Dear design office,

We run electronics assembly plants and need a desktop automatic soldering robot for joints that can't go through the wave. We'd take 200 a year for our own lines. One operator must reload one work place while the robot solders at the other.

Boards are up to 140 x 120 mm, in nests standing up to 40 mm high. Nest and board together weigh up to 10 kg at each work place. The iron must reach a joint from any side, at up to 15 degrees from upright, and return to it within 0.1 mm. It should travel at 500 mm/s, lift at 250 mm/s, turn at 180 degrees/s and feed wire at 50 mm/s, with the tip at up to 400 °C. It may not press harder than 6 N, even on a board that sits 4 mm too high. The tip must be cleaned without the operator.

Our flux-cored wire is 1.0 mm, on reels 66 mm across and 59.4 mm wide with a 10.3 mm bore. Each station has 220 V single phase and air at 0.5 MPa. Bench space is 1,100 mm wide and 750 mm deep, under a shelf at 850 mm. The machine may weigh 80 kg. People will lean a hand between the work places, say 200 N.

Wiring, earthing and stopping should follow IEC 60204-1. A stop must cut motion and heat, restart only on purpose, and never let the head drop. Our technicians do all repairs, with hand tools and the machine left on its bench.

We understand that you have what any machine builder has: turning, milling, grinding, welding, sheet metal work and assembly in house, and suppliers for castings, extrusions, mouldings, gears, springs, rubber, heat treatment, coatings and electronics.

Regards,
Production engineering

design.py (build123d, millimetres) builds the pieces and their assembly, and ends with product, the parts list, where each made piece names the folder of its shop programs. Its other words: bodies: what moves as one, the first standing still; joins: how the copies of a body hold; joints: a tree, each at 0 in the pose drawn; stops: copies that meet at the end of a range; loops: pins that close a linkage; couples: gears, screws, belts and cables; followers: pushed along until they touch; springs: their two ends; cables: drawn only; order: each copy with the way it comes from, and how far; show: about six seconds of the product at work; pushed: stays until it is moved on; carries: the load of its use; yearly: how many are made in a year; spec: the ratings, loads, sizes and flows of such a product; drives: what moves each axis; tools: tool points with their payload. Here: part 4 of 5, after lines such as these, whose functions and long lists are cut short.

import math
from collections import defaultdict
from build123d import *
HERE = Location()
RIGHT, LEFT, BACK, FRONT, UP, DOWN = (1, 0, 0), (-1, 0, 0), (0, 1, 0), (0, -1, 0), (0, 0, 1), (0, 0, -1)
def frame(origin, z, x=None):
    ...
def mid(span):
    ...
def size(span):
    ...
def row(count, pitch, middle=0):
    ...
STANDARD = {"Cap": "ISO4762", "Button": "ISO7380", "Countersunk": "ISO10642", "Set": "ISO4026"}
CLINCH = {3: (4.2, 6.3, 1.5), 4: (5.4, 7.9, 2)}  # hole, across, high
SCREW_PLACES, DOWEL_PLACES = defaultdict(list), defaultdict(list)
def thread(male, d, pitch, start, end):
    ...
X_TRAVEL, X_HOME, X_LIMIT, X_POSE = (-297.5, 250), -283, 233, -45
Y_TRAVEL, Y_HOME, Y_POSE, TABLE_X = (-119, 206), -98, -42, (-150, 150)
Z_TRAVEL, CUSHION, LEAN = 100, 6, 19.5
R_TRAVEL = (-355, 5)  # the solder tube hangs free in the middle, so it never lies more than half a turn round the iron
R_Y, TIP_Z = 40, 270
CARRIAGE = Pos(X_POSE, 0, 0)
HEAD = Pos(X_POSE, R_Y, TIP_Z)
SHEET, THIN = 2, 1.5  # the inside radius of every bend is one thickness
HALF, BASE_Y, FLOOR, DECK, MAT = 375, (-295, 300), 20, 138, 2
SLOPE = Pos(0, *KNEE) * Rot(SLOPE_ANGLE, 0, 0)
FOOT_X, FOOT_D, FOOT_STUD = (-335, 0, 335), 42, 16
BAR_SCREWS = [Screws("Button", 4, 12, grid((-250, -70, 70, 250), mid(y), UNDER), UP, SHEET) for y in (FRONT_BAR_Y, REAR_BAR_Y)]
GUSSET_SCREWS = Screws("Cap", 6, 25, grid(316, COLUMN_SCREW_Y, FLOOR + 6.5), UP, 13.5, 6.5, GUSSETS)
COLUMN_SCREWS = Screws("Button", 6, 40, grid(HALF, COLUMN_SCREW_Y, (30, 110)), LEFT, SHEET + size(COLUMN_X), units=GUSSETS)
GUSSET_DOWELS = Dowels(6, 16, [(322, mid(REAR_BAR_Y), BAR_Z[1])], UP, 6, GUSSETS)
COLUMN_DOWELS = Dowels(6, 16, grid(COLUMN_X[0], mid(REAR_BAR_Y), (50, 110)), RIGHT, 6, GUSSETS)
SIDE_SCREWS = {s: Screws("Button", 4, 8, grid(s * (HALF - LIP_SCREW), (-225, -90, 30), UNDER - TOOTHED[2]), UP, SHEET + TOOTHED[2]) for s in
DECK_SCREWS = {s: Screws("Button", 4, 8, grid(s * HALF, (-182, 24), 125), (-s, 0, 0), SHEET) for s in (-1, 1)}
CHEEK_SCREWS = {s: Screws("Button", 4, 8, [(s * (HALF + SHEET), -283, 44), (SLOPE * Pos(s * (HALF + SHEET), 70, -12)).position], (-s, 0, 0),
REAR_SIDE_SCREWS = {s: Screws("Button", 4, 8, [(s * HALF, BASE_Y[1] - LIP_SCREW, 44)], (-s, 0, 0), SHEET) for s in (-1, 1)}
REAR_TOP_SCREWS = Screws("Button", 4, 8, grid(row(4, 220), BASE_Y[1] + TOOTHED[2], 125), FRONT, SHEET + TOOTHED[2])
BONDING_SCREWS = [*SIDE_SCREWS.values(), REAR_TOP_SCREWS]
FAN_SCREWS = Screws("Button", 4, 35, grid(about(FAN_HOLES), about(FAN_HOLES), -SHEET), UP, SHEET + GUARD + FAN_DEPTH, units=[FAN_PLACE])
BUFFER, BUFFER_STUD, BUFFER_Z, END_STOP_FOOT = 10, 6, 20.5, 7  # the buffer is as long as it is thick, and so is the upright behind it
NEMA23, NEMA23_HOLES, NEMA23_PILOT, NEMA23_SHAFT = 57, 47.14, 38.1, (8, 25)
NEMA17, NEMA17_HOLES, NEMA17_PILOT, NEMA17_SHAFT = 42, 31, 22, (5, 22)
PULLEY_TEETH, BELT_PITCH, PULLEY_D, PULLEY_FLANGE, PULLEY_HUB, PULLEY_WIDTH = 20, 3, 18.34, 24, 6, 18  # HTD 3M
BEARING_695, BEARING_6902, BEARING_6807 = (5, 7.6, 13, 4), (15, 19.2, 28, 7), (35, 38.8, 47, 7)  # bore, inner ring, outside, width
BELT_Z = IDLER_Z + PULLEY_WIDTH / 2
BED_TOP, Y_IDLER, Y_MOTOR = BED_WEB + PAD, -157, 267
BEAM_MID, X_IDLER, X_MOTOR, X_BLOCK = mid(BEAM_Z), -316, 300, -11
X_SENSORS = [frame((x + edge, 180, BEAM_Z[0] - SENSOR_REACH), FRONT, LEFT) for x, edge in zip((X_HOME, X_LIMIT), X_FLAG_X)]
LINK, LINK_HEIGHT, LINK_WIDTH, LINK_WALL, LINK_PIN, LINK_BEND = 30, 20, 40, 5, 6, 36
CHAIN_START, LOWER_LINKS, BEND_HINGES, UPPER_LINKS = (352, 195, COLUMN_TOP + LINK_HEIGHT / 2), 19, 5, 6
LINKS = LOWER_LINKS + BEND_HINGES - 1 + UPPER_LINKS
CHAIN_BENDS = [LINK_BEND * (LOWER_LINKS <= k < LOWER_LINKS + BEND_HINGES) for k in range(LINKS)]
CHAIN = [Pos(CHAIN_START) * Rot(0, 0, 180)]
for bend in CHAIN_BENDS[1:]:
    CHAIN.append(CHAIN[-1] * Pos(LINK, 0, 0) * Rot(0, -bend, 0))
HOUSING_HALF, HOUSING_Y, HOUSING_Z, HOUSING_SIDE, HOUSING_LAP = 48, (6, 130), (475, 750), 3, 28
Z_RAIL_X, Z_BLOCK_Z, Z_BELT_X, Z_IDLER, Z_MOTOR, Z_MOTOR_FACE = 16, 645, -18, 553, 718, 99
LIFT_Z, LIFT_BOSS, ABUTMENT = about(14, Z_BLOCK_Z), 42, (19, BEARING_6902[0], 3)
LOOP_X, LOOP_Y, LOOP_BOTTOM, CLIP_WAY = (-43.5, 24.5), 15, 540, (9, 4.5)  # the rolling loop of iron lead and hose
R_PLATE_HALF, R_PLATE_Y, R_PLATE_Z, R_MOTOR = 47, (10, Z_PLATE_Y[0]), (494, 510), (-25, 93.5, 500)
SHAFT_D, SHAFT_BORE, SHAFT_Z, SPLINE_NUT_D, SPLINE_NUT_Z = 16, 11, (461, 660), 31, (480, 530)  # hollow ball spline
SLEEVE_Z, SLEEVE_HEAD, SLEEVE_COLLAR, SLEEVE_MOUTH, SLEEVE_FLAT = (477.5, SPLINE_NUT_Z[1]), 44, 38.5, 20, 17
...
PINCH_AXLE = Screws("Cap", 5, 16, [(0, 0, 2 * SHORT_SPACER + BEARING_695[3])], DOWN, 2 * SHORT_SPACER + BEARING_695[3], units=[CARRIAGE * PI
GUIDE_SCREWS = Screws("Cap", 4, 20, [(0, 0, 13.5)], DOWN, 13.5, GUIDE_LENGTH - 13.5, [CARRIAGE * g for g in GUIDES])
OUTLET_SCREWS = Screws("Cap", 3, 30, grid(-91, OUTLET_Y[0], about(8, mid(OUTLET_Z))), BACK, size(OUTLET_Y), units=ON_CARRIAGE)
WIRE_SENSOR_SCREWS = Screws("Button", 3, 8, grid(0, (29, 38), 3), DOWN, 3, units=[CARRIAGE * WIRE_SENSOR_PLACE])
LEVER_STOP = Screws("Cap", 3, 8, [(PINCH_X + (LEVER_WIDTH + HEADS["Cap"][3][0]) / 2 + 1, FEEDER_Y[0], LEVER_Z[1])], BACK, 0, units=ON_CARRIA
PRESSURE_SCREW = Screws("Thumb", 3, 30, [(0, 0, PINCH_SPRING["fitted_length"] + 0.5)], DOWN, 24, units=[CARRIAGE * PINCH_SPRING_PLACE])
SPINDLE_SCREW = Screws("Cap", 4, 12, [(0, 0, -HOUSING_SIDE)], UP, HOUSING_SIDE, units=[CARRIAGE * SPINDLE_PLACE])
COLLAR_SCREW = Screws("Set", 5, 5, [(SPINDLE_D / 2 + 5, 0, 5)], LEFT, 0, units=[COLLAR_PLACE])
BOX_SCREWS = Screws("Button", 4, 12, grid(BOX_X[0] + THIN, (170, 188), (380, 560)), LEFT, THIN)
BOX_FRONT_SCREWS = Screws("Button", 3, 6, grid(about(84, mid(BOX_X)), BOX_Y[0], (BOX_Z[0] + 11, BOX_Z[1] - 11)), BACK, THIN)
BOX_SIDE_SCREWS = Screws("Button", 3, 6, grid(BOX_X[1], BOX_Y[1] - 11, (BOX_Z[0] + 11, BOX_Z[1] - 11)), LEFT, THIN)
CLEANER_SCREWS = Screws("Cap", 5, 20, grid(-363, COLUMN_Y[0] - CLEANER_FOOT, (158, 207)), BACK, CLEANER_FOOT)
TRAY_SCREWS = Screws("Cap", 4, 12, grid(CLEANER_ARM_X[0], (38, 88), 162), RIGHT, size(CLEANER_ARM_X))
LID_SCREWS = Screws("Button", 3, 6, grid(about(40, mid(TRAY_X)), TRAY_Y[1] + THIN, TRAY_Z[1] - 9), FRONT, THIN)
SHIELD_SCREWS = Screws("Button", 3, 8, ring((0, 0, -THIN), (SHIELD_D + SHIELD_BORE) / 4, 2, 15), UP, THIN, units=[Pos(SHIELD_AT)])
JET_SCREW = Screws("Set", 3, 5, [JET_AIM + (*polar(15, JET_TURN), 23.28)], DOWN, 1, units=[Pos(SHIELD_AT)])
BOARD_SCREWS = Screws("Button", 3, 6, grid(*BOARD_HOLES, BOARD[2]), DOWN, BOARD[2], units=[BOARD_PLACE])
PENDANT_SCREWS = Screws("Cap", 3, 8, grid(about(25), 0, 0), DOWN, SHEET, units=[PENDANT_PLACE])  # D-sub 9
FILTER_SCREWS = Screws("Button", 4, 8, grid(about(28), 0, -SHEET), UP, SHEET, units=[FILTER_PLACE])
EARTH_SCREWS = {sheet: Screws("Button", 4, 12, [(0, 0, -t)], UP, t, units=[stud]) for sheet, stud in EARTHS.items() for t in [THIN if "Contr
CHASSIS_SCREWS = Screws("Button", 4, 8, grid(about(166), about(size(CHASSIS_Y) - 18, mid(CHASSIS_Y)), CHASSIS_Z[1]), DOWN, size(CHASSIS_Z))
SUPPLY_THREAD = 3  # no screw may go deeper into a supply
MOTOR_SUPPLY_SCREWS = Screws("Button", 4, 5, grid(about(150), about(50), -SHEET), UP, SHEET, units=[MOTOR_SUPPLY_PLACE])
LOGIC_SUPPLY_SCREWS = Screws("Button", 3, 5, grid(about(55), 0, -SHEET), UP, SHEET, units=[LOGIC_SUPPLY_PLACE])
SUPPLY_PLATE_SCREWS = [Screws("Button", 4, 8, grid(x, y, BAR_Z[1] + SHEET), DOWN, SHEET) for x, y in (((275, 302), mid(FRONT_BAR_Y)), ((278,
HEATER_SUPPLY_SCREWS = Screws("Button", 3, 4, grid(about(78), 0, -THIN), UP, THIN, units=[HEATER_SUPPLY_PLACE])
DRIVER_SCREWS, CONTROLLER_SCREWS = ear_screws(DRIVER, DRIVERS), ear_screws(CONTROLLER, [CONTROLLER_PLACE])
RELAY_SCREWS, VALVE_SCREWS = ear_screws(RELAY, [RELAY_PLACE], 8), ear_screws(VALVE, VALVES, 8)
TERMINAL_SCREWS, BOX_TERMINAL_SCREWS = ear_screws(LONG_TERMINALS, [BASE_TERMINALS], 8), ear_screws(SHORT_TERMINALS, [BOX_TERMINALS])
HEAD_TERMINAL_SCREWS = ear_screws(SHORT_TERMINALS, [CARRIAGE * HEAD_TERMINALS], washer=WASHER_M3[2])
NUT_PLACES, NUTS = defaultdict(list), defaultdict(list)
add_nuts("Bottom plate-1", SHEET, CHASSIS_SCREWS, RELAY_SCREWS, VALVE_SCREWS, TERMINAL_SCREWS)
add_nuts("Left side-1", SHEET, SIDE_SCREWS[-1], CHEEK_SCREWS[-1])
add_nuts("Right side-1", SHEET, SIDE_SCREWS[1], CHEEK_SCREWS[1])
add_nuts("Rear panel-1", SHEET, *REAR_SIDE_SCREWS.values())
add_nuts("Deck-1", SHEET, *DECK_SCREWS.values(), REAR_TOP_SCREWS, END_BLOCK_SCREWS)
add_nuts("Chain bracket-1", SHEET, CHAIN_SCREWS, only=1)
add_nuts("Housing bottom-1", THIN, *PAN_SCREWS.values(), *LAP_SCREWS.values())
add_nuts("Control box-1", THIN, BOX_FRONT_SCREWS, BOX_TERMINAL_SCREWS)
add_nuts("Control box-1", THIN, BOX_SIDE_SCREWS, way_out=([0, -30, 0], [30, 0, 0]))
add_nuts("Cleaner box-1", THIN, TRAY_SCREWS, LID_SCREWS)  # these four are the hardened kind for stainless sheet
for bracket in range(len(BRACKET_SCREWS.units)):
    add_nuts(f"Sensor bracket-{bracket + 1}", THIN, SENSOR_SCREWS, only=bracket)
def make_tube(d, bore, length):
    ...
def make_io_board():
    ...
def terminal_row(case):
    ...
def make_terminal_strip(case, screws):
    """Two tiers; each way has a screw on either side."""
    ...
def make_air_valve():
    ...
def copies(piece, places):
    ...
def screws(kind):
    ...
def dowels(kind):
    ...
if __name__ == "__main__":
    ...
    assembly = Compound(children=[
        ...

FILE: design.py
        *copies(make_terminal_strip(SHORT_TERMINALS, HEAD_TERMINAL_SCREWS), [CARRIAGE * HEAD_TERMINALS, BOX_TERMINALS]),  # Short terminal strip
        *copies(make_air_valve(), VALVES),  # Air valve
        BOARD_PLACE * make_io_board(),  # IO board-1
        *copies(make_tube(STANDOFF[0], 3, STANDOFF[1]), BOARD_SCREWS.places(BOARD[2] + STANDOFF[1], BOARD_PLACE)),  # Standoff
        *dowels("Dowel 3x10"),  # Dowel 3x10
        *dowels("Dowel 4x10"),  # Dowel 4x10
        *dowels("Dowel 6x16"),  # Dowel 6x16
        *screws("Button screw M3x4"),  # Button screw M3x4

        *screws("Button screw M3x5"),  # Button screw M3x5
        *screws("Button screw M3x6"),  # Button screw M3x6
        *screws("Button screw M3x6 with thread lock"),  # Button screw M3x6 with thread lock
        *screws("Button screw M3x8"),  # Button screw M3x8
        *screws("Button screw M3x8 with thread lock"),  # Button screw M3x8 with thread lock
        *screws("Button screw M3x16 with thread lock"),  # Button screw M3x16 with thread lock
        *screws("Button screw M4x5"),  # Button screw M4x5
        *screws("Button screw M4x6 with thread lock"),  # Button screw M4x6 with thread lock
        *screws("Button screw M4x8"),  # Button screw M4x8
        *screws("Button screw M4x12"),  # Button screw M4x12
        *screws("Button screw M4x35"),  # Button screw M4x35
        *screws("Button screw M6x40"),  # Button screw M6x40
        *screws("Cap screw M3x8"),  # Cap screw M3x8
        *screws("Cap screw M3x10"),  # Cap screw M3x10
        *screws("Cap screw M3x12"),  # Cap screw M3x12
        *screws("Cap screw M3x12 with thread lock"),  # Cap screw M3x12 with thread lock
        *screws("Cap screw M3x14"),  # Cap screw M3x14
        *screws("Cap screw M3x14 with thread lock"),  # Cap screw M3x14 with thread lock
        *screws("Cap screw M3x30"),  # Cap screw M3x30
        *screws("Cap screw M4x8"),  # Cap screw M4x8
        *screws("Cap screw M4x10"),  # Cap screw M4x10
        *screws("Cap screw M4x12"),  # Cap screw M4x12
        *screws("Cap screw M4x16"),  # Cap screw M4x16
        *screws("Cap screw M4x20"),  # Cap screw M4x20
        *screws("Cap screw M4x30"),  # Cap screw M4x30
        *screws("Cap screw M4x35"),  # Cap screw M4x35
        *screws("Cap screw M5x16"),  # Cap screw M5x16
        *screws("Cap screw M5x16 with thread lock"),  # Cap screw M5x16 with thread lock
        *screws("Cap screw M5x20"),  # Cap screw M5x20
        *screws("Cap screw M5x30"),  # Cap screw M5x30
        *screws("Cap screw M6x25"),  # Cap screw M6x25
        *screws("Cap screw M6x30"),  # Cap screw M6x30
        *screws("Countersunk screw M4x16"),  # Countersunk screw M4x16
        *screws("Set screw M3x5"),  # Set screw M3x5
        *screws("Set screw M3x5 with thread lock"),  # Set screw M3x5 with thread lock
        *screws("Set screw M5x5"),  # Set screw M5x5
    ])


# ================================================================ The product
def n(piece, *numbers):
    return [f"{piece}-{k}" for k in numbers]


def one(*pieces):
    return [f"{piece}-1" for piece in pieces]


def made(material, finish, *pieces):
    return {piece: {"folder": piece.lower().replace(" ", "_"), "material": material, "finish": finish} for piece in pieces}


def bought(name, material, finish, grams, *threads):
    return {"bought": name, "material": material, "finish": finish, "grams": grams, "threads": list(threads)}


def along_z(male, d, pitch, start, end):
    return thread(male, d, pitch, (0, 0, start), (0, 0, end))


GREY, ANODISED, BLACK, STEEL = "#c9cbca paint", "aluminium", "black plastic", "steel"
X_STEPPER, Y_STEPPER = "stepper motor NEMA 23, 57 x 76, 2.0 N m, 3 A", "stepper motor NEMA 23, 57 x 56, 1.2 N m, 3 A"
Z_STEPPER, SMALL_STEPPER = "stepper motor NEMA 23, 57 x 52, 1.0 N m, 3 A, with power-off brake 1 N m 24 V", "stepper motor NEMA 17, 42 x 40, 0.4 N m, 1.5 A"
SPLINE, FAN_UNIT, SOLDER = "hollow ball spline 16, with keyway and M15x1 end to order", "fan 92 x 25, 24 V 3 W", "spool of flux-cored solder wire 1.0"
CARTRIDGE = "soldering tip cartridge 24 V 150 W: heater and thermocouple in an iron-plated, tinned copper tip"
PIECES = {
    **made("steel DC01", GREY, "Bottom plate", "Left side", "Right side", "Front shell", "Rear panel", "Deck", "Deck rib", "Deck hatch", "Housing front", "Housing bottom",
           "Control box", "Control cover"),
    **made("steel DC01", "zinc steel", "Y flag", "X flag", "Z flag", "Home vane", "Sensor bracket", "Chain bracket", "Belt plate", "Lift cap", "R cap",
           "Motor supply plate", "Logic supply plate"),
    **made("aluminium 5052-H32", GREY, "Housing left", "Housing right"),
    **made("aluminium 5052-H32", ANODISED, "X cover", "Y cover", "Feeder plate", "Chassis plate"),
    **made("aluminium 6063-T6", ANODISED, "Beam", "Y bed"),
    **made("aluminium 6061-T6", ANODISED, "Front bar", "Rear bar", "Column block", "Left column", "Right column", "Y saddle", "Table carrier", "Table post",
           "Fixture plate", "Cover block", "X carriage", "Idler slider", "Tension lug", "Belt anchor", "End stop", "X cover end", "Z plate", "Motor bridge", "Z seat", "Belt strap", "Lift arm",
           "R plate", "Hanger", "Arc plate", "Iron holder", "Iron stop", "Iron clamp", "Iron cap", "Nozzle arm", "Rod holder", "Swivel", "Nozzle clamp",
           "Feeder body", "Feeder spacer", "Pinch lever", "Wire outlet", "Cleaner bracket", "Cleaner shield", "Motor mount", "Stop dog", "Lift cup"),
    **made("aluminium 6061-T6", "black anodised aluminium", "Shaft hub"),
    **made("stainless steel 303", "stainless steel", "Rotating sleeve", "Iron barrel", "Tip sleeve", "Nozzle rod", "Wire guide", "Spool spindle", "Short spacer", "Long spacer",
           "Abutment ring"),
    **made("alloy steel 42CrMo4", "blackened steel", "Idler stud"),
    **made("stainless steel 304", "stainless steel", "Cleaner box", "Cleaner lid", "Cushion spring", "Pinch spring"),
    **made("stainless steel 420", "stainless steel", "Feed wheel", "Pinch wheel"),
    **made("rubber NBR", "#24553f plastic", "Deck mat"),
    **made("FR4", "green plastic", "IO board"),
    **{kind: {"bought": f"{STANDARD[kind.split()[0]]} {kind.split()[2]}"} for kind in SCREW_PLACES if kind.split()[0] in STANDARD},
    "Thumb screw M3x30": bought("knurled thumb screw M3x30 with nylon locking patch", STEEL, "blackened steel", 6, along_z(True, 3, 0.5, 0, -30)),
    **{kind: {"bought": f"ISO2338 {kind.split()[1]}"} for kind in DOWEL_PLACES},
    **{f"Bearing {number} {part}": {"bought": f"BEARING {number}"} for number in (695, 6902) for part in ("inner", "outer")},
    **{f"Bearing 6807 {part}": bought("ball bearing 6807-2RS, 35 x 47 x 7", STEEL, STEEL, grams) for part, grams in (("inner", 11), ("outer", 18))},
    "Nut M4": {"bought": "ISO4032 M4"}, "Washer M3": {"bought": "ISO7089 M3"}, "Standoff": {"bought": "STANDOFF M3x10"}, "E-clip": {"bought": "DIN6799 3.2"},
    **{f"Clinch nut M{d}": {"bought": f"CLINCH M{d}"} for d in CLINCH},
    "Rubber foot": bought("rubber machine foot 42 x 18 with steel washer and M8 stud", "rubber", "black rubber", 40, along_z(True, 8, 1.25, 0, FOOT_STUD)),
    "Buffer": bought("rubber buffer 10 x 10 with M4 x 6 stud", "rubber", "black rubber", 3, along_z(True, 4, 0.7, 0, -BUFFER_STUD)),
    "Z bumper": bought("self-adhesive rubber buffer 10 x 4", "rubber", "black rubber", 0.4),
    "Chain link": bought("cable chain link 16 x 30, pitch 30", "PA6", BLACK, 7),
    "Chain end": bought("cable chain end bracket 16 x 30", "PA6", BLACK, 7),
    "X rail": bought(f"profile rail HGR15, {X_RAIL_LENGTH} long", STEEL, STEEL, 890),
    "Y rail": bought(f"profile rail HGR15, {Y_RAIL_LENGTH} long", STEEL, STEEL, 560),
    "Z rail": bought(f"profile rail HGR15, {Z_RAIL_LENGTH} long", STEEL, STEEL, 235),
    "Rail block": bought("profile rail block HGH15CA", STEEL, STEEL, 180, *BLOCK_SCREWS.threads(5)),
    "Iron rail": bought(f"profile rail MGN12, {MINI_RAIL[0]} long", STEEL, STEEL, 27),
    "Iron rail block": bought("profile rail block MGN12C", STEEL, STEEL, 34, *MINI_BLOCK_SCREWS.threads(4)),
    "X motor": bought(X_STEPPER, STEEL, "black paint", 1010), "X motor shaft": bought(X_STEPPER, STEEL, STEEL, 40),
    "Y motor": bought(Y_STEPPER, STEEL, "black paint", 670), "Y motor shaft": bought(Y_STEPPER, STEEL, STEEL, 30),
    "Z motor": bought(Z_STEPPER, STEEL, "black paint", 920), "Z motor shaft": bought(Z_STEPPER, STEEL, STEEL, 30),
    "Small motor": bought(SMALL_STEPPER, STEEL, "black paint", 270, *SMALL_MOTOR_SCREWS.threads(4.5)), "Small motor shaft": bought(SMALL_STEPPER, STEEL, STEEL, 10),
    "Drive pulley": bought("timing pulley HTD 3M, 20 teeth, bore 8", "aluminium", "aluminium", 13, *PULLEY_SCREWS[0].threads(5), *PULLEY_SCREWS[1].threads(5)),
    "Idler pulley": bought("toothed idler pulley HTD 3M, 20 teeth, bore 13", "aluminium", "aluminium", 7),
    "R motor pulley": bought("timing pulley GT2, 20 teeth, bore 5", "aluminium", "aluminium", 6, *SMALL_PULLEY_SCREW.threads(5.5)),
    "R pulley": bought("timing pulley GT2, 80 teeth, bore 35", "aluminium", "aluminium", 34, *R_PULLEY_SCREW.threads(4.5)),
    **{f"{axis} belt": bought(f"{kind} timing belt HTD 3M, 15 wide, steel cord, {2 * centres + PULLEY_TEETH * BELT_PITCH} long", "rubber", "black rubber", round(centres / 11))
       for axis, kind, centres in (("X", "open", X_MOTOR - X_IDLER), ("Y", "open", Y_MOTOR - Y_IDLER), ("Z", "endless", Z_MOTOR - Z_IDLER))},
    "R belt": bought("endless timing belt GT2, 6 wide, 224 long", "rubber", "black rubber", 2),
    "Home sensor": bought("slotted optical home switch, 24 V NPN", "PBT-GF30", BLACK, 3),
    "Spline nut": bought(SPLINE, STEEL, STEEL, 170),
    "Spline shaft": bought(SPLINE, STEEL, STEEL, 180, along_z(True, 15, 1, LIFT_Z[1] - 1, SHAFT_Z[1])),
    "Key screw": bought("dog point set screw M5x8 with thread lock", STEEL, STEEL, 0.7, along_z(True, 5, 0.8, 0, -5.5)),
    "Shaft nut": bought("self-locking bearing nut M15x1", STEEL, STEEL, 9, along_z(False, 15, 1, 0, 7)),
    "Ring nut": bought("slotted ring nut M35x1, 4 thick, with thread lock", STEEL, STEEL, 16, along_z(False, BEARING_6807[0], 1, 0, RING_NUT[1])),
    "Bearing shim": bought("outer ring shim 40 x 47 x 0.3", STEEL, STEEL, 1.1),
    "Membrane grommet": bought("membrane grommet 48", "rubber", "black rubber", 8),
    **{f"{use} grommet": bought(f"split strain relief grommet 28 for {t} sheet, ways {', '.join(str(w[0]) for w in ways)}", "rubber", "black rubber", 8)
       for use, t, ways in (("Trunk", SHEET, TRUNK_WAYS), ("Box", THIN, TRUNK_WAYS), ("X lead", THIN, X_WAYS), ("Head lead", THIN, HEAD_WAYS))},
    "Hose grommet": bought("grommet 8.5 for 2 sheet", "rubber", "black rubber", 0.5),
    "Loom grommet": bought("split three-way grommet 22 for 8 plate", "rubber", "black rubber", 4),
    "Cable clip": bought("cable clamp with M3 insert", "PA6", BLACK, 1, *CLIP_SCREW.threads(7)),
    "Tip": bought(CARTRIDGE, "copper", "chrome", 10), "Heater": bought(CARTRIDGE, "stainless steel", "stainless steel", 9),
    "Iron socket": bought("socket for tip cartridge, ceramic insert, M8", "stainless steel", "blackened steel", 6, along_z(True, 8, 1.25, BARREL_Z[1], BARREL_Z[1] - 8),
                          along_z(False, PLUG_THREAD, 1, SOCKET_TOP, SOCKET_TOP - 6)),
    "Iron plug": bought("five-pole screw plug M12x1, L-coded, 63 V 12 A", "stainless steel", "blackened steel", 7, along_z(True, PLUG_THREAD, 1, SOCKET_TOP, SOCKET_TOP - 5)),
    "Wire nozzle": bought("stainless needle nozzle 1.3 x 54 with tube socket", "stainless steel", "stainless steel", 3),
    "Air nozzle": bought("stainless needle nozzle 1.3 x 45 with tube socket", "stainless steel", "stainless steel", 3),
    "Shoulder screw": bought("shoulder screw 6 x 8, M5, with thread lock", STEEL, STEEL, 5, along_z(True, 5, 0.8, 0, -9.5)),
    "Wire sensor": bought("inductive ring sensor for wire run-out, bore 3, 24 V NPN", "PBT-GF30", BLACK, 5),
    "Tube socket": bought("push-in tube fitting M5 for 3 tube", "brass", "nickel", 3, along_z(True, 5, 0.8, 0, -6)),
    "Spool": bought(SOLDER, "ABS", "#1c8a2e plastic", 28), "Solder coil": bought(SOLDER, "tin", "stainless steel", 80),
    "Spool collar": bought("set collar DIN 705, bore 10", STEEL, "zinc steel", 18, *COLLAR_SCREW.threads(5)),
    "Temperature controller": bought("temperature controller 48 x 96, 24 V 8 A, with thermostat and sensor-break cut-out", "ABS V0", "#b9c3d2 plastic", 170),
    "Push button": bought("push button switch M12, 24 V 2 A", "PA6", "#33363a plastic", 9, along_z(True, KEY_THREAD, 0.75, 0, -12)),
    "Panel nut M12": bought("panel nut M12x0.75", "brass", "nickel", 2, along_z(False, KEY_THREAD, 0.75, 0, 2)),
    "Start button": bought("green push button switch 22, two make contacts, 24 V 5 A", "PA6", "#35a07c plastic", 35, along_z(True, BUTTON_THREAD, 1, 0, -12)),
    "Emergency stop button": bought("emergency stop switch 22, normally closed, 24 V 5 A", "PA6", "#9c1428 plastic", 50, along_z(True, BUTTON_THREAD, 1, 0, -12)),
    "Stop plate": bought("yellow legend plate 60", "ABS", "#e0d628 plastic", 3),
    "Panel nut M22": bought("panel nut M22x1", "PA6", BLACK, 2, along_z(False, BUTTON_THREAD, 1, 0, 4)),
    "Mains switch": bought("two-pole rocker switch 250 V 16 A, snap-in 22 x 30", "PA6 V0", "#8e1c30 plastic", 14),
    "USB socket": bought("USB B panel socket, snap-in", "PA6", BLACK, 5),
    "Pendant socket": bought("D-sub 9 panel socket", STEEL, "#3a3a3c plastic", 8, *PENDANT_SCREWS.threads(8)),
    "Mains inlet": bought("IEC C14 mains inlet 250 V with fuse 6.3 A, snap-in", "PA6 V0", BLACK, 18),
    "Earth lug": bought("earth ring terminal M4", "copper", "tin", 1),
    "Toothed washer": bought("toothed lock washer DIN 6798 A 4.3", STEEL, "zinc steel", 0.1),
    "Air filter": bought("air filter regulator with water separator, 6 mm, 0.4 to 0.6 MPa", "aluminium", "dark grey paint", 190, *FILTER_SCREWS.threads(8)),
    "Air valve": bought("solenoid air valve 24 V 3 W", "aluminium", "aluminium", 70),
    "Air jet": bought("needle air jet 3 with push-in elbow 4", "brass", "nickel", 5),
    "Steel wool": bought("steel wool pad", STEEL, STEEL, 20),
    "Fan guard": bought("wire fan guard 92", STEEL, "blackened steel", 16),
    "Fan": bought(FAN_UNIT, "PBT-GF30", BLACK, 65), "Fan impeller": bought(FAN_UNIT, "PBT-GF30", BLACK, 30),
    "Motor supply": bought("enclosed power supply 220 V to 36 V, 350 W", "aluminium", "aluminium", 760, *MOTOR_SUPPLY_SCREWS.threads(SUPPLY_THREAD)),
    "Logic supply": bought("enclosed power supply 220 V to 24 V, 50 W", "aluminium", "aluminium", 230, *LOGIC_SUPPLY_SCREWS.threads(SUPPLY_THREAD)),
    "Heater supply": bought("enclosed power supply 220 V to 24 V, 156 W", "aluminium", "aluminium", 480, *HEATER_SUPPLY_SCREWS.threads(SUPPLY_THREAD)),
    "Stepper driver": bought("microstep driver 20 to 50 V, 4.2 A peak, with isolated ready output", "aluminium", "black paint", 250),
    "Motion controller": bought("six-axis motion controller 24 V 5 W with USB and RS-232", STEEL, "dark grey paint", 320),
    "Power relay": bought("four-pole power relay 250 V 25 A, coil 24 V 2 W", "PBT-GF30 V0", BLACK, 145),
    **{f"{kind} terminal strip": bought(f"two-tier terminal block, {2 * len(terminal_row(case))} ways at {TERMINAL_PITCH} pitch, 48 V 10 A", "PA6 V0", "green plastic", grams)
       for kind, case, grams in (("Long", LONG_TERMINALS, 120), ("Short", SHORT_TERMINALS, 65))},
}
PIECES["Iron barrel"]["threads"] = [along_z(True, BARREL_THREAD[0], 1, *BARREL_THREAD[1:])]
PIECES["Tip sleeve"]["threads"] = [along_z(False, BARREL_THREAD[0], 1, TIP_SLEEVE_Z[1], TIP_SLEEVE_Z[1] - TIP_SLEEVE_THREAD)]
PIECES["Rotating sleeve"]["threads"] = [along_z(True, BEARING_6807[0], 1, SLEEVE_Z[0], SLEEVE_RELIEF[1][0])]

# ---------------------------------------------------------------- What moves as one
AXES = ("x", "y1", "y2", "z")
AXIS_MOTORS = ("X motor-1", "Y motor-1", "Y motor-2", "Z motor-1")
AXIS_SHAFTS = ("X motor shaft-1", "Y motor shaft-1", "Y motor shaft-2", "Z motor shaft-1")
AXIS_BELTS = ("X belt-1", "Y belt-1", "Y belt-2", "Z belt-1")
AXIS_ANCHORS = (*n("Belt anchor", 1, 2, 3), "Belt strap-1")
AXIS_BASES = ("frame", "frame", "frame", "carriage")
LINK_NAMES = ["Chain end-1", *n("Chain link", *range(1, LINKS - 1)), "Chain end-2"]
ROLLING = range(LOWER_LINKS - BEND_HINGES, LINKS - 1)  # the links before these never leave the beam
LINK_BODIES = ["frame"] * ROLLING[0] + [f"chain link {k}" for k in ROLLING] + ["carriage"]


def names(*groups):
    return [name for group in groups for name in group.all]


BODIES = {
    "frame": ["Bottom plate-1"],
    "carriage": [*one("X carriage", "X flag", "Chain bracket", "Belt anchor", "Belt plate", "Z plate", "Z rail", "Z bumper", "Z motor", "Z belt", "Motor bridge", "R plate",
                      "R cap", "R belt", "Housing left", "Housing right", "Housing front", "Housing bottom", "Membrane grommet", "Cable clip", "Short terminal strip",
                      "Loom grommet", "Feeder body", "Feeder plate", "Shoulder screw", "Pinch spring", "Wire outlet", "Wire sensor", "Tube socket", "Spool spindle",
                      "Spool collar", "Bearing shim"), "Shoulder screw-2", *n("Washer M3", 1, 2, 3),
                 "Chain end-2", "End stop-5", "Buffer-5", "Idler stud-4", "Long spacer-4", "E-clip-4", "Sensor bracket-5", *n("Home sensor", 5, 6), *n("Bearing 695 inner", 7, 8),
                 *(name for piece in ("Rail block", "Small motor", "Bearing 6807 outer", "Feeder spacer", "Wire guide") for name in n(piece, 1, 2)),
                 *BLOCK_SCREWS.names[0], *BLOCK_SCREWS.names[1], *BELT_SCREWS.names[0], *ANCHOR_SCREWS.names[0], *CHAIN_SCREWS.names[1], *MOTOR_SCREWS[3].all,
                 *END_STOP_SCREWS.names[4], *SENSOR_SCREWS.names[4], *SENSOR_SCREWS.names[5], *BRACKET_SCREWS.names[4],
                 *names(Z_RAIL_SCREWS, SLED_SCREWS, X_FLAG_SCREWS, TOW_SCREWS, BRIDGE_SCREWS, R_PLATE_SCREWS, R_CAP_SCREWS, R_MOTOR_SCREWS, SMALL_MOTOR_SCREWS, *HOUSING_SCREWS.values(),
                        *PAN_SCREWS.values(), *LAP_SCREWS.values(), ROOF_SCREWS, CLIP_SCREW, HEAD_TERMINAL_SCREWS, FEEDER_SCREWS, GUIDE_SCREWS, OUTLET_SCREWS,
                        LEVER_STOP, PRESSURE_SCREW, WIRE_SENSOR_SCREWS, SPINDLE_SCREW, COLLAR_SCREW, DOG_STOPS, Z_RAIL_DOWELS, R_PLATE_DOWELS)],
    **{f"table {k + 1}": [*(f"{piece}-{k + 1}" for piece in ("Y saddle", "Y flag", "Table carrier", "Fixture plate")), *n("Table post", *range(4 * k + 1, 4 * k + 5)),
                          *n("Rail block", 2 * k + 3, 2 * k + 4), f"Belt anchor-{k + 2}", f"Belt plate-{k + 2}", *BLOCK_SCREWS.names[2 * k + 2], *BLOCK_SCREWS.names[2 * k + 3],
                          *BELT_SCREWS.names[k + 1], *ANCHOR_SCREWS.names[k + 1], *Y_FLAG_SCREWS.names[k], *CARRIER_SCREWS.names[k], *POST_SCREWS.names[k],
                          *PLATE_SCREWS.names[k]] for k in (0, 1)},
    "lift": [*one("Z seat", "Belt strap", "Z flag", "Lift arm", "Lift cup", "Lift cap", "Bearing 6902 outer"), "Cable clip-2", "Rail block-7", *BLOCK_SCREWS.names[6],
             *names(STRAP_SCREWS, Z_FLAG_SCREWS, LIFT_SCREWS, LIFT_CAP_SCREWS, LIFT_CLIP_SCREW)],
    "head": [*one("Spline shaft", "Shaft nut", "Abutment ring", "Bearing 6902 inner", "Shaft hub", "Hanger", "Arc plate"), *names(HUB_SCREW, HUB_KEY, HANGER_SCREWS, ARC_SCREWS)],
    "holder": [*one("Iron holder", "Iron stop", "Iron rail", "Cushion spring"), *names(TILT_SCREWS, MINI_RAIL_SCREWS, STOP_SCREWS)],
    "iron": [*one("Iron rail block", "Iron clamp", "Iron cap", "Iron barrel", "Heater", "Tip", "Tip sleeve", "Nozzle arm", "Rod holder", "Nozzle rod", "Swivel", "Nozzle clamp"),
             *one("Iron socket", "Iron plug", "Wire nozzle", "Air nozzle"), *names(MINI_BLOCK_SCREWS, CAP_SCREWS, ARM_SCREWS, ROD_HOLDER_SCREW, ROD_SCREWS, SWIVEL_SCREW, PIVOT_SCREW, NOZZLE_SCREWS)],
    "r sleeve": [*one("Rotating sleeve", "Spline nut", "Key screw", "R pulley", "Ring nut", "Home vane"), *n("Bearing 6807 inner", 1, 2), *names(R_PULLEY_SCREW, VANE_SCREWS, STOP_PIN)],
    "stop dog": ["Stop dog-1"],
    "r motor": [*one("Small motor shaft", "R motor pulley"), *SMALL_PULLEY_SCREW.all],
    **{f"{axis} motor": [AXIS_SHAFTS[k], f"Drive pulley-{k + 1}", *PULLEY_SCREWS[0].names[k], *PULLEY_SCREWS[1].names[k]] for k, axis in enumerate(AXES)},
    **{f"{axis} idler": [f"Idler pulley-{k + 1}", *n("Bearing 695 outer", 2 * k + 1, 2 * k + 2)] for k, axis in enumerate(AXES)},
    "feed": ["Small motor shaft-2", "Feed wheel-1", *FEED_WHEEL_SCREW.all],
    "pinch lever": ["Pinch lever-1", "Bearing 695 inner-9", *n("Short spacer", 1, 2), *PINCH_AXLE.all],
    "pinch wheel": ["Pinch wheel-1", "Bearing 695 outer-9"],
    "spool": one("Spool", "Solder coil"),
    **{LINK_BODIES[k]: [LINK_NAMES[k]] for k in ROLLING},
}
BODIES["carriage"] += [nut for sheet, groups in NUTS.items() if sheet in BODIES["carriage"] for nuts, _ in groups for nut in nuts]


# ---------------------------------------------------------------- Joints and drives
def at(place, x=0, y=0, z=0):
    return [round(v, 3) for v in (place * Pos(x, y, z)).position]


def way(place, direction=UP):
    return [round(v, 4) for v in (place * Pos(direction)).position - place.position]


def hinge(name, on, place, moves=None, **more):
    return {"name": name, "type": "hinge", "on": on, "moves": moves or name, "at": at(place), "axis": way(place), **more}


def slide(name, on, moves, place, travel):
    return {"name": name, "type": "slide", "on": on, "moves": moves, "at": at(place, z=7), "axis": way(place, RIGHT), "range": travel}


X_RANGE, Y_RANGE = [x - X_POSE for x in X_TRAVEL], [y - Y_POSE for y in Y_TRAVEL]

JOINTS = [
    slide("x", "frame", "carriage", BLOCKS[0], X_RANGE),
    slide("y1", "frame", "table 1", BLOCKS[2], Y_RANGE),
    slide("y2", "frame", "table 2", BLOCKS[4], Y_RANGE),
    slide("z", "carriage", "lift", BLOCKS[6], [-Z_TRAVEL, 0]),
    hinge("r", "lift", R_AXIS * Pos(0, 0, Z_BLOCK_Z + 3), "head", range=list(R_TRAVEL)),
    hinge("lean", "head", HEAD * frame((0, ARC_Y[0], 0), BACK), "holder", range=[-LEAN, LEAN], holds_by=[TILT_SCREWS.all[0], "Arc plate-1"]),  # set by hand; all four screws clamp it
    slide("cushion", "holder", "iron", HEAD * MINI_BLOCK_PLACE, [0, CUSHION]),
    hinge("feed", "carriage", SMALL_MOTORS[1]),
    hinge("r sleeve", "carriage", R_AXIS * Pos(0, 0, mid(R_BEARINGS_Z))),
    hinge("r motor", "carriage", CARRIAGE * Pos(R_MOTOR)),
    hinge("stop dog", "carriage", CARRIAGE * DOG_PIVOT * Pos(0, 0, DOG_HEIGHT / 2), range=[0, 2 * DOG_SWING]),
    *(hinge(f"{axis} motor", AXIS_BASES[k], MOTORS[k]) for k, axis in enumerate(AXES)),
    *(hinge(f"{axis} idler", AXIS_BASES[k], DRIVES[k] * Pos(0, 0, BELT_Z)) for k, axis in enumerate(AXES)),
    hinge("pinch lever", "carriage", CARRIAGE * frame((PINCH_X, mid(LEVER_Y), LEVER_PIVOT), BACK), range=[0, LEVER_SWING]),
    hinge("pinch wheel", "pinch lever", CARRIAGE * PINCH_PLACE * Pos(0, 0, LEVER_Y[0] - WIRE_Y)),
    hinge("spool", "carriage", CARRIAGE * SPINDLE_PLACE * Pos(0, 0, mid(SPOOL_Z))),
    *(hinge(LINK_BODIES[k], LINK_BODIES[k - 1], CHAIN[k] * Rot(90, 0, 0), range=[-CHAIN_BENDS[k], LINK_BEND + 2 - CHAIN_BENDS[k]], limp=True) for k in ROLLING),
]
STOPS = [{"joint": joint, "at": value, "between": pair} for joint, value, pair in (
    ("x", X_RANGE[0], ["Rail block-2", "Buffer-13"]), ("x", X_RANGE[1], ["Rail block-2", "Buffer-7"]),
    *((f"y{k}", Y_RANGE[end], [f"Rail block-{2 * k + 2}", f"Buffer-{2 * k + 6 * end}"]) for k in (1, 2) for end in (0, 1)),
    ("z", 0, ["Rail block-7", "Buffer-5"]), ("z", -Z_TRAVEL, ["Rail block-7", "Z bumper-1"]),
    ("cushion", 0, one("Iron clamp", "Iron stop")), ("cushion", CUSHION, one("Iron clamp", "Iron holder")),
    *(("r", end, ["Stop dog-1", screw]) for end, screw in zip(R_TRAVEL, DOG_STOPS.all)),
    *(("stop dog", end, ["Stop dog-1", screw]) for end, screw in zip((2 * DOG_SWING, 0), DOG_STOPS.all)),
    ("pinch lever", LEVER_SWING, ["Pinch lever-1", *LEVER_STOP.all]))]
COUPLES = [
    *({"follows": f"{axis} motor", "drive": axis, "ratio": -360 / (PULLEY_TEETH * BELT_PITCH), "between": [f"Drive pulley-{k + 1}", AXIS_ANCHORS[k]], "belt": AXIS_BELTS[k]}
      for k, axis in enumerate(AXES)),
    *({"follows": f"{axis} idler", "drive": f"{axis} motor", "ratio": -1 if axis == "z" else 1, "between": [f"Idler pulley-{k + 1}", f"Drive pulley-{k + 1}"],
       "belt": AXIS_BELTS[k]} for k, axis in enumerate(AXES)),
    {"follows": "r sleeve", "drive": "r", "ratio": 1, "between": one("Spline nut", "Spline shaft")},
    {"follows": "r motor", "drive": "r sleeve", "ratio": R_TEETH[1] / R_TEETH[0], "between": one("R motor pulley", "R pulley"), "belt": "R belt-1"},
    {"follows": "pinch wheel", "drive": "feed", "ratio": -FEED_D / PINCH_D, "between": one("Pinch wheel", "Feed wheel"), "friction": True},
]
# Peak is the holding torque at the pitch radius of 9.55; rated is what is left of it at full speed.
DRIVE_RATINGS = [
    *({"joint": AXES[k], "by": [AXIS_MOTORS[k], AXIS_SHAFTS[k]], "rated": rated, "peak": peak, "speed": speed, "brake": AXES[k] == "z"}
      for k, (rated, peak, speed) in enumerate(((110, 205, 500), (70, 125, 500), (70, 125, 500), (70, 104, 250)))),
    {"joint": "r", "by": one("Small motor", "Small motor shaft"), "rated": 1.1, "peak": 1.6, "speed": 180},
    {"joint": "feed", "by": ["Small motor-2", "Small motor shaft-2"], "rated": 0.3, "peak": 0.4, "speed": 410},
]


# ---------------------------------------------------------------- Cables and hoses
def run(body, radius, *corners, place=HERE):
    """The way of a cable along straight lines, with rounded corners."""
    p = [Vector(at(place, *corner)) for corner in corners]
    ways = [(b - a).normalized() for a, b in zip(p, p[1:])]
    points = [(p[0], ways[0])]
    for corner, before, after in zip(p[1:], ways, ways[1:]):
        back = radius * math.tan(math.radians(before.get_angle(after) / 2))
        points += [(corner - before * back, before), (corner + after * back, after)]
    points.append((p[-1], ways[-1]))
    kept = [a for a, b in zip(points, points[1:]) if (b[0] - a[0]).dot(a[1]) > 1] + points[-1:]
    return [[body, [round(v, 2) for v in spot], [round(v, 3) for v in heading]] for spot, heading in kept]


def cable(d, *stretches, finish="black rubber"):
    return {"d": d, "finish": finish, "through": sum(stretches, [])}


def lead(d, *corners, finish="black rubber"):
    return cable(d, run("frame", 3.4 * d, *corners), finish=finish)


def lug(sheet, k=0):
    """Where a lead leaves an earth lug, and its first corner."""
    return [at(LUGS[sheet][k], reach, 0, 2) for reach in (16, 30)]


def earth_lead(*corners):
    return lead(3, *corners, finish=EARTH)


def carriage_lead(d, *corners):
    return cable(d, run("carriage", 3.4 * d, *corners, place=CARRIAGE))


def socket(name):
    return at(BOARD_PLACE, *SOCKETS[name], BOARD[2])


def from_board(name, *corners, over=52, d=3):
    x, y, z = socket(name)
    edge = math.copysign(82, x)
    return lead(d, (x, y, z), (x, y, over), (edge, y, over), (edge, y, LANE), (corners[0][0], y, LANE), *corners)


def in_chain(side):
    return [[LINK_BODIES[k], at(CHAIN[k], LINK / 2, side), way(CHAIN[k], RIGHT)] for k in (0, *range(ROLLING[0] - 1, LINKS))]


def bight(side, in_shaft, *corners):
    """Through both cable clips and into the shaft."""
    (left, right), radius = LOOP_X, size(LOOP_X) / 2
    y, z, clip = LOOP_Y - side, CLIP_PLACE.position.Z - CLIP_WAY[0] + side, LIFT_CLIP_PLACE.position.Z
    return (run("carriage", 15, *corners, (corners[-1][0], 71, z), (left, 71, z), (left, y, z), (left, y, z - 20), place=CARRIAGE)
            + run("carriage", radius, (left, y, z - 40), (left, y - 0.5, LOOP_BOTTOM), (right, y - 0.5, LOOP_BOTTOM), (right, y, LOOP_BOTTOM + radius), place=CARRIAGE)
            + run("lift", 14, (right, y, clip - 2), (right, y, clip + 18), (0, R_Y + in_shaft, clip + 18), (0, R_Y + in_shaft, SHAFT_Z[1] - 10), place=CARRIAGE))


def lead_loop(in_shaft):
    """Out of the shaft, once round the air hose and down into the iron's plug."""
    left, right = LEAD_LOOP_X
    corners = [(x, y, PLUG_TOP + LEAD_BEND) for x, y in ((0, in_shaft), (right, in_shaft), (right, LEAD_LOOP_Y), (left, LEAD_LOOP_Y), (0, 0))]
    *loop, (_, *plug) = run("head", LEAD_BEND, (0, in_shaft, HUB_Z[1]), *corners, (0, 0, PLUG_TOP), place=HEAD)
    return [*loop, ["iron", *plug]]


def curve(body, place, *points):
    return [[body, at(place, *spot), way(place, tuple(Vector(heading).normalized()))] for spot, heading in points]


LANE, DRIVER_TOP, CONTROLLER_TOP = 29, CHASSIS_Z[1] + DRIVER[2], CHASSIS_Z[1] + CONTROLLER[2]  # leads cross under the Y beds at the height LANE
BOX_STRIP, HEAD_STRIP = BOX_Y[1] - THIN - SHORT_TERMINALS[2], HOUSING_HALF - SHORT_TERMINALS[2]  # the faces of the two short terminal strips
BLUE, RED, BROWN, EARTH = "#1f3f9a plastic", "red plastic", "brown plastic", "#7fae2a plastic"
# Rails:  220 V, 6.3 A fuse: inlet, mains switch, the relay's input terminals and from there the logic supply; through two poles of the relay to the
#         motor and heater supplies. In the base all of it stays to the right of the right Y bed.
#         Earth: inlet to the main stud in the bottom plate, and from there to studs in front shell, right side, control box and its cover.
#         Deck and left side are bonded by screws on toothed washers, which run in their bare clinch nuts.
#         36 V 9.7 A: motor supply, third pole of the relay, six drivers of 4.2 A peak; four cores of 0.5 mm2 go to each 3 A motor, of 0.25 mm2 to each 1.5 A motor.
#         24 V 2.2 A: logic supply to controller and IO board; the board feeds fan, sensors, buttons, valves, Z brake and relay coil.
#         24 V 6.5 A: heater supply, temperature controller, head terminal strip, plug-in iron lead (two PTFE cores of 0.75 mm2, thermocouple, the tip's earth).
# Y motors and sensors have leads of their own. X, Z, R, feed, brake and their sensors go by the trunk to the control box, and all but X on by the head loom.
# The emergency stop's closed contact feeds relay coil and brake: it cuts the drivers' 36 V and the heater, and the brake holds Z. The relay holds itself
# by its fourth pole, so only the start button's second contact restores them. The brake lifts only while the Z driver's ready output conducts.
CABLES = [
    # Mains and earth
    lead(6, (272, 276, 84), (272, 250, 84), (272, 200, 99), (272, -140, 99), (335, -195, 62), (328, -276, 56), finish=BROWN),
    lead(6, (318, -276, 48), (318, -245, 48), (318, -222, 57), (318, 23, 57), finish=BROWN),
    lead(6, (300, 57, 40), (300, 72.5, 40), finish=BROWN),
    lead(6, (292, 23, 40), (292, 0.5, 40), finish=BROWN),
    lead(6, (322, 57, 76), (322, 117, 76), (410, 117, 76), (410, 140, 200), (402, 142, 320), (402, 142, 385), (402, 173.5, 385)),
    earth_lead(*lug("Rear panel"), (232, 258, 90), (262, 258, 90), (262, 276, 90)),
    earth_lead(*lug("Bottom plate"), (280, 250, 48), (280, 250, 70), (280, 276, 70)),
    earth_lead(*lug("Front shell"), (210, -284, 58), (210, -240, 58), (255, -170, 107), (255, 235, 107), (305, 273, 107), *lug("Bottom plate", 1)[::-1]),
    earth_lead(*lug("Right side"), (360, 256, 50), *lug("Bottom plate", 2)[::-1]),
    lead(3, *lug("Bottom plate", 3), (340, 262, 127), (340, 172, 127), (345, 155, 57), (348, 125, 50), (348, 125, 71), (428, 125, 71), (428, 150, 172), (407, 150, 255),
         (407, 150, 368), (474, 150, 395), (474, 165, 540), (470, 165, 612), *lug("Control box")[::-1]),  # in a black sleeve
    earth_lead(*lug("Control box", 1), (474, 180, 570), (474, 180, 524.5)),
    earth_lead(*lug("Control box", 2), (410, 140, 612), (481.5, 140, 612), lug("Control cover")[0]),
    earth_lead((262, 276, 72), (262, 30, 72), (262, 14, 40), (262, 0.5, 40)),
    earth_lead((271, 276, 68), (271, 240, 68), (300, 150, 68), (300, 150, FLOOR + SHEET + LOGIC_SUPPLY[2])),
    # 36 V to the drivers, step and direction, motors
    lead(4, (306, -15, FLOOR + SHEET + MOTOR_SUPPLY[2]), (306, -15, 74), (306, 23, 74), finish=RED),
    lead(4, (289, 23, 74), (289, -25, 74), (255, -56, 68), (208, -56, 68), (208, -56, LANE), (78, -56, LANE), (78, -56, 120), (14, -50, 120), (14, -48, DRIVER_TOP), finish=RED),
    *(lead(4, (x, a, DRIVER_TOP), (x, a, 115), (x, b, 115), (x, b, DRIVER_TOP), finish=RED) for x, a, b in zip((4, 12) * 3, DRIVER_Y, DRIVER_Y[1:])),
    *(lead(3, (x, -180, CONTROLLER_TOP), (x, -180, 114), (x, y, 114), (x, y, DRIVER_TOP), finish="grey plastic") for x, y in zip(row(6, -5, -34), DRIVER_Y)),
    *(lead(5, (32, y, DRIVER_TOP), (32, y, 120), (76, y, 120), (76, y, LANE), (215, y, LANE)) for y in DRIVER_Y[1:5]),
    lead(5, (32, -36, DRIVER_TOP), (32, -36, 128), (-76, -36, 128), (-76, -36, LANE), (-150, -36, LANE), (-150, 120, LANE), (-150, 170, 55), (-150, Y_MOTOR - NEMA23 / 2, 55)),
    lead(5, (32, 145, DRIVER_TOP), (32, 145, 120), (76, 140, 120), (76, 135, LANE), (150, 135, LANE), (150, 175, 55), (150, Y_MOTOR - NEMA23 / 2, 55)),
    # 24 V and signals in the base
    lead(3, (257, 165, LANE), (-64, 165, LANE), (-64, -167, LANE), finish=RED),
    lead(3, socket("supply"), (-53, -144, 52), (-74, -144, 52), (-74, -144, LANE), (-69, -115, LANE), (-69, 169, LANE), (257, 169, LANE), finish=RED),
    lead(3, socket("z ready"), (-40, -94, 70), (-12, -75, 112), (-12, DRIVER_Y[2], 112), (-12, DRIVER_Y[2], DRIVER_TOP)),
    lead(4, socket("controller"), (0, -146, 72), (0, -180, 72), (0, -180, CONTROLLER_TOP), finish="grey plastic"),
    from_board("start", (-235, -150, 62), (-302, -190, 62), at(START_PLACE, z=-62), at(START_PLACE, z=-40)),
    from_board("fan", (-250, 40, LANE), (-360, 30, 45), (-360, 52, 45)),
    from_board("cleaner valve", (-232, 110, LANE), (-245, 110, LANE)),
    from_board("head valve", (-224, 150, LANE), (-245, 150, LANE)),
    lead(3, socket("y1 home"), (-53, -77, 65), (-87, -74, 65), at(SENSORS[2], -18, 0, 3)),
    from_board("y2 home", (236, -72, 65), (213, -72, 65), at(SENSORS[3], -18, 0, 3)),
    from_board("trunk", (226, -50, LANE), (226, -12.5, LANE), over=64, d=4.2),
    from_board("stop", (232, -170, 60), (302, -180, 60), at(STOP_PLACE, z=-62), at(STOP_PLACE, z=-41)),
    from_board("relay", (230, -125, 58), (296, -60, 58), (296, 23, 58)),
    lead(3, at(USB_PLACE, z=-18), (-319, -226, 50), (-235, -226, 50), (-215, -226, LANE), (-67, -226, LANE)),
    lead(3, at(PENDANT_PLACE, z=-10), (-271, -235, 50), (-235, -235, 50), (-215, -235, LANE), (-67, -235, LANE)),
    # Trunk beside the right column, and the control box
    lead(11, (225, 100, FLOOR + LONG_TERMINALS[2]), (225, 100, 82), (335, 125, 82), (418, 125, 82), (418, 150, 170), (396, 150, 250), (396, 150, 365), (410, 148, 548), (410, BOX_STRIP, 548)),
    lead(5, (420, BOX_STRIP, 550), (420, 162, 550), (406, 162, 586), (406, 262, 586), (365, 262, 586), (X_MOTOR + NEMA23 / 2, 252, 580)),
    *(lead(3, (425 + 4 * k, BOX_STRIP, 554), (425 + 4 * k, 169, 554), (398, 169, 578 + 5 * k), (398, 250 + 4 * k, 578 + 5 * k), (330, 250 + 4 * k, 511), (330, y, 511),
           (sensor.position.X + 62, y, 511), at(sensor, -30, 0, 3), at(sensor, -18, 0, 3)) for k, (sensor, y) in enumerate(zip(X_SENSORS, (190, 177)))),
    lead(4, (445, 173.5, 430), (445, 117, 430), finish=RED),
    lead(3, (432, BOX_STRIP, 543), (432, 160, 543), (425, 160, 455), (425, 117, 455)),
    *(lead(3, at(key, z=-20), at(key, z=-72 - 3 * k), (key.position.X + 4, 127 + 3 * k, 490 - 4 * k), (key.position.X + (4 if k < 2 else -4), 117, 490 - 4 * k)) for k, key in enumerate(KEYS)),
    # Head loom, iron lead and air hose, through the chain
    cable(9, run("frame", 28, (452, BOX_STRIP, 544), (461, 110, 505), (461, 110, 579), (449, 180, 579), (449, 262, 579), (420, 262, 635), (400, 188, 635), (360, 188, 635)), in_chain(7),
          run("carriage", 28, (0, 188, 727.3), (36, 188, 727.3), (36, 93, 727.3), place=CARRIAGE)),
    cable(4.5, run("frame", 15, (436, 117, 496), (436, 150, 496), (440, 150, 580), (440, 255, 580), (410, 255, 635), (394, 197, 635), (360, 197, 635)), in_chain(-2),
          run("carriage", 15, (0, 197, 727.3), (27, 197, 727.3), (27, 140, 723), (27, 93, 723), place=CARRIAGE)),
    cable(4.5, bight(-2.15, 2.3, (38, 71, 714)), lead_loop(2.3)),
    cable(4, run("frame", 14, (-260, 161, 32), (-260, 177, 32), (225, 177, 32), (270, 177, 76), (335, 135, 76), (360, 133, 76), (410, 133, 76), (410, 160, 200), (402, 158, 320), (402, 158, 380), (444, 158, 588),
                 (444, 249, 588), (403, 249, 635), (388, 204, 635), (360, 204, 635)), in_chain(-9),
          bight(2.15, -2.5, (0, 204, 727.3), (27, 204, 727.3), (27, 140, 731), (27, 103, 731), (27, 103, 700), (27, 71, 700)),
          curve("head", HEAD, ((0, -2.5, HUB_Z[0]), DOWN), ((30, -14, 163), (3, -1, -2)), ((92, -20, 131), (3, 0, -2)), ((116, -18, 104), DOWN)),
          curve("iron", HEAD, ((84, -8, 78), (-2, 0.3, -0.7))), curve("iron", NOZZLES[1], ((0, 0, 16), DOWN)), finish=BLUE),
    lead(6, at(FILTER_PLACE, z=-14), (-270, 150, 95), (-285, 150, 50), finish=BLUE),
    lead(4, (-285, 139, 32), (-285, 121, 32), finish=BLUE),
    lead(4, (-285, 110, 50), (-285, 110, 80), (*HOSE_HOLE, 115), (*HOSE_HOLE, 195), (-330, 75, 195),
         *(at(Pos(SHIELD_AT) * JET_PLACE, 0, -JET_ELBOW[1] - more, JET_PORT) for more in (16, 0))),
    # Inside the Z housing: Z motor, brake, Z home, R motor, R home, feeder motor, wire sensor
    carriage_lead(4, (HEAD_STRIP, 75, 730), (Z_BELT_X + NEMA23 / 2, 75, 730)),
    carriage_lead(3, (HEAD_STRIP, 35, 730), (6, 35, 730)),
    carriage_lead(3, (41, 91, 714), (41, 91, 702), (37, 116, 703)),
    carriage_lead(4, (44, 85, 714), (44, 85, 600), (44, 85, 517), (R_MOTOR[0] + NEMA17 / 2, 85, 517)),
    carriage_lead(3, (44, 64, 714), (44, 64, 640), (38, 70, 531), at(R_SENSOR, -18, 0, 3)),
    carriage_lead(3.5, (43, 76, 714), (43, 76, 669), (-39, 76, 669), (-39, 76, 600), (-32, 65, 560), (-32, 65, 520), (-62, 65, 520),
                  (-62, mid(FEED_PLATE_Y), FEED_Z), (FEED_X + NEMA17 / 2, mid(FEED_PLATE_Y), FEED_Z)),
    carriage_lead(3, (38, 80, 714), (38, 80, 673), (-43, 80, 673), (-43, 80, 600), (-32, 69, 560), (-32, 69, 520), (-64, 69, 520), (-64, 126, 520), (-64, 126, 602),
                  (WIRE_X, 126, 602), at(WIRE_SENSOR_PLACE, 0, 42, 2)),
    # Solder wire, and its PTFE tube to the nozzle
    cable(WIRE_D, run("carriage", 7, (-94, 70, 637), (WIRE_X, WIRE_Y, 612), (WIRE_X, WIRE_Y, OUTLET_Z[0] - 9), place=CARRIAGE), finish="stainless steel"),
    cable(3, curve("carriage", CARRIAGE, ((WIRE_X, WIRE_Y, OUTLET_Z[0] - 9), DOWN), ((-128, 45, 400), (0, -0.3, -1))),
          curve("iron", HEAD, ((-50, -48, 26), (3, -0.3, -1)), ((55, -40, 25), (3, 1, 1)), ((92, -12, 56), (0, 1, 1.5))), curve("iron", NOZZLES[0], ((0, 0, 16), DOWN)),
          finish="#e6e8e2 plastic"),
]


# ---------------------------------------------------------------- Order of assembly
def put(what, side=None, travel=40):
    what = [what] if isinstance(what, str) else list(what)
    return {"put": what, "from": list(side), "travel": travel} if side else {"put": what}


def drive(group, *units):
    """The steps that put in a group of screws."""
    return [put(group.names[k], way(group.units[k], tuple(-group.way)), group.length + group.sunk + 2) for k in units or range(len(group.units))]


def unit(name, steps, side, travel=60):
    return [{"group": name, "steps": steps}, put(f"@{name}", side, travel)]


def with_nuts(sheet):
    return [put(sheet), *({"put": nuts, "path": path} for nuts, path in NUTS[sheet])]


def fit(piece, side, travel=40):
    return unit(f"{piece.lower()} with nuts", with_nuts(piece), side, travel) if piece in NUTS else [put(piece, side, travel)]


def laid(what, how="wound"):
    # A belt is laid over its slack pulleys; chain links are snapped together
    return {"put": [what], "in_place": how}


def bearing(number, k, side):
    return put([f"Bearing {number} outer-{k}", f"Bearing {number} inner-{k}"], side, 20)


def fit_motor(k):
    out = way(MOTORS[k])
    steps = [put([AXIS_MOTORS[k], AXIS_SHAFTS[k]]), put(f"Drive pulley-{k + 1}", out), *drive(PULLEY_SCREWS[0], k), *drive(PULLEY_SCREWS[1], k)]
    return [*unit(f"{AXES[k]} drive", steps, way(MOTORS[k], DOWN), 80), *drive(MOTOR_SCREWS[k])]


def idler_wheel(k):
    out = way(DRIVES[k])
    steps = [put(f"Idler pulley-{k + 1}"), bearing(695, 2 * k + 1, way(DRIVES[k], DOWN)), put(f"Long spacer-{k + 1}", out), bearing(695, 2 * k + 2, out)]
    return unit(f"{AXES[k]} idler wheel", steps, out)


def idler_clip(k):
    return put(f"E-clip-{k + 1}", way(DRIVES[k], LEFT), 8)


def fit_rail(rail, group, k, block_number, travel=400):
    place = group.units[k]
    return [put(rail, way(place)), *drive(group, k), put(f"Rail block-{block_number}", way(place, LEFT), travel)]


def fit_stops(*ends):
    return [step for k in ends for step in (put(f"End stop-{k + 1}", way(END_STOPS[k])), *drive(END_STOP_SCREWS, k), put(f"Buffer-{k + 1}", way(END_STOPS[k], LEFT), 12))]


def fit_drive(k):
    """The belt is laid round both pulleys and clamped on the bench, where its screws lie open; then the whole drive is lowered into its channel."""
    out, axis = way(DRIVES[k]), AXES[k]
    steps = [put(f"Motor mount-{k + 1}"), put(n("Buffer", 2 * k + 6, 2 * k + 7), way(MOUNTS[k], LEFT), 12), *fit_motor(k),
             *unit(f"{axis} idler on its slider", [put(f"Idler slider-{k + 1}"), put(f"Idler stud-{k + 1}", out), *idler_wheel(k), idler_clip(k)], out),
             laid(AXIS_BELTS[k]), put(AXIS_ANCHORS[k], out), put(f"Belt plate-{k + 1}", way(ANCHORS[k], BACK)), *drive(BELT_SCREWS, k)]
    return [*unit(f"{axis} belt drive", steps, out, 120), *drive(MOUNT_SCREWS, k), *drive(SLIDER_SCREWS, k)]


def fit_sensor(k):
    bracket = [*fit(f"Sensor bracket-{k + 1}", way(SENSORS[k], BACK)), *drive(BRACKET_SCREWS, k)] if k < 5 else []
    return [*bracket, put(f"Home sensor-{k + 1}", way(SENSORS[k]), 20), *drive(SENSOR_SCREWS, k)]


def fit_y_unit(k):
    steps = [put(f"Y bed-{k + 1}"), *(s for i in (2 * k, 2 * k + 1) for s in fit_rail(f"Y rail-{i + 1}", Y_RAIL_SCREWS, i, i + 3)),
             *fit_stops(2 * k, 2 * k + 1), *fit_drive(k + 1), put(f"Tension lug-{k + 1}", UP), *drive(LUG_SCREWS, k),
             *drive(TENSION_SCREWS, k + 1), *fit_sensor(k + 2), put(f"Y saddle-{k + 1}", UP), *drive(BLOCK_SCREWS, 2 * k + 2, 2 * k + 3),
             *drive(ANCHOR_SCREWS, k + 1), put(f"Y flag-{k + 1}", UP), *drive(Y_FLAG_SCREWS, k)]
    return [*unit(f"y unit {k + 1}", steps, UP, 120), *drive(BED_SCREWS, k)]


def fit_table(k):
    steps = [put(f"Table carrier-{k + 1}"), put(n("Table post", *range(4 * k + 1, 4 * k + 5)), UP), *drive(POST_SCREWS, k)]
    return [*unit(f"carrier {k + 1}", steps, UP), *drive(CARRIER_SCREWS, k), put(n("Cover block", 2 * k + 1, 2 * k + 2), UP), *drive(END_BLOCK_SCREWS, 2 * k, 2 * k + 1),
            put(f"Y cover-{k + 1}", UP, 90), *drive(Y_COVER_SCREWS, 2 * k, 2 * k + 1), put(f"Fixture plate-{k + 1}", UP), *drive(PLATE_SCREWS, k)]


def fix(piece, side, *groups, travel=40):
    return [*fit(f"{piece}-1", side, travel), *(step for group in groups for step in drive(group))]


def fit_earth(sheet, *way_out):
    k, lift = list(EARTHS).index(sheet), way(EARTHS[sheet], (0, 0, 25))
    first = sum(map(len, list(LUGS.values())[:k])) + 1
    stack = [*n("Earth lug", *range(first, first + len(LUGS[sheet]))), f"Toothed washer-{k + 1}", f"Nut M4-{k + 5}"]
    return [*drive(EARTH_SCREWS[sheet]), *({"put": [piece], "path": [lift, *way_out]} for piece in stack)]


def drive_bonded(group):
    first = len(EARTHS) + len(names(*BONDING_SCREWS[:BONDING_SCREWS.index(group)])) + 1
    return [put(n("Toothed washer", *range(first, first + len(group.all))), tuple(-group.way), 10), *drive(group)]


OUT_OF_SLOPE, INTO_SLOPE = way(SLOPE), way(SLOPE, DOWN)
BASE_STEPS = [
    *with_nuts("Bottom plate-1"), *fit_earth("Bottom plate"), *fix("Front bar", UP, BAR_SCREWS[0]),
    *unit("rear frame", [put("Rear bar-1"), put(names(GUSSET_DOWELS, BED_DOWELS), UP), put(n("Column block", 1, 2), UP), *drive(GUSSET_SCREWS),
                         put(COLUMN_DOWELS.all[:2], RIGHT), put(COLUMN_DOWELS.all[2:], LEFT)], UP), *drive(BAR_SCREWS[1]),
    put(n("Rubber foot", *range(1, 7)), DOWN),
    *unit("motor supply on its plate", [put("Motor supply plate-1"), *fix("Motor supply", UP, MOTOR_SUPPLY_SCREWS)], UP), *drive(SUPPLY_PLATE_SCREWS[0]),
    *unit("logic supply on its plate", [put("Logic supply plate-1"), *fix("Logic supply", UP, LOGIC_SUPPLY_SCREWS)], UP), *drive(SUPPLY_PLATE_SCREWS[1]),
    *fix("Power relay", UP, RELAY_SCREWS), put(n("Air valve", 1, 2), UP), *drive(VALVE_SCREWS), *fix("Long terminal strip", UP, TERMINAL_SCREWS),
    # The base is wired here, while it is open from above.
    *unit("chassis", [put("Chassis plate-1"), put(n("Standoff", 1, 2, 3, 4), DOWN), put(n("Stepper driver", *range(1, 7)), UP), *drive(DRIVER_SCREWS),
                      *fix("Motion controller", UP, CONTROLLER_SCREWS), *fix("IO board", UP, BOARD_SCREWS)], UP, 120), *drive(CHASSIS_SCREWS),
    *fit_y_unit(0), *fit_y_unit(1), put("Left column-1", LEFT),
    *unit("fan side", [*with_nuts("Left side-1"), put("Fan guard-1", RIGHT), put(one("Fan", "Fan impeller"), RIGHT), *drive(FAN_SCREWS), put(n("Nut M4", 1, 2, 3, 4), RIGHT)], LEFT),
    *drive_bonded(SIDE_SCREWS[-1]), *drive(COLUMN_SCREWS, 1), put("Right column-1", RIGHT),
    *unit("trunk side", [*with_nuts("Right side-1"), *fit_earth("Right side")], RIGHT), *drive_bonded(SIDE_SCREWS[1]), *drive(COLUMN_SCREWS, 0), put("Trunk grommet-1", RIGHT),
    *unit("ribbed deck", [*with_nuts("Deck-1"), put(n("Deck rib", 1, 2, 3, 4), DOWN)], UP, 540), *drive(DECK_SCREWS[-1]), *drive(DECK_SCREWS[1]),
    put(one("Deck hatch", "Hose grommet"), UP), put("Deck mat-1", UP, 500), *fit_table(0), *fit_table(1),
]

# What is opened for service goes on last.
CLOSING_STEPS = [
    *unit("front panel", [put("Front shell-1"), *fit_earth("Front shell"), put(one("Start button", "Stop plate"), OUT_OF_SLOPE, 50),
                          put("Emergency stop button-1", OUT_OF_SLOPE, 50), put(n("Panel nut M22", 1, 2), INTO_SLOPE, 45), put(one("Mains switch", "USB socket"), FRONT),
                          *fix("Pendant socket", BACK, PENDANT_SCREWS)], FRONT, 100),
    *drive(CHEEK_SCREWS[-1]), *drive(CHEEK_SCREWS[1]),
    *unit("back panel", [*with_nuts("Rear panel-1"), put("Mains inlet-1", BACK), *fix("Air filter", BACK, FILTER_SCREWS), *fit_earth("Rear panel")], BACK),
    *drive(REAR_SIDE_SCREWS[-1]), *drive(REAR_SIDE_SCREWS[1]), *drive_bonded(REAR_TOP_SCREWS), *fix("X cover", LEFT, X_COVER_SCREWS[-1], *SKIRT_SCREWS, travel=2 * HALF),
]
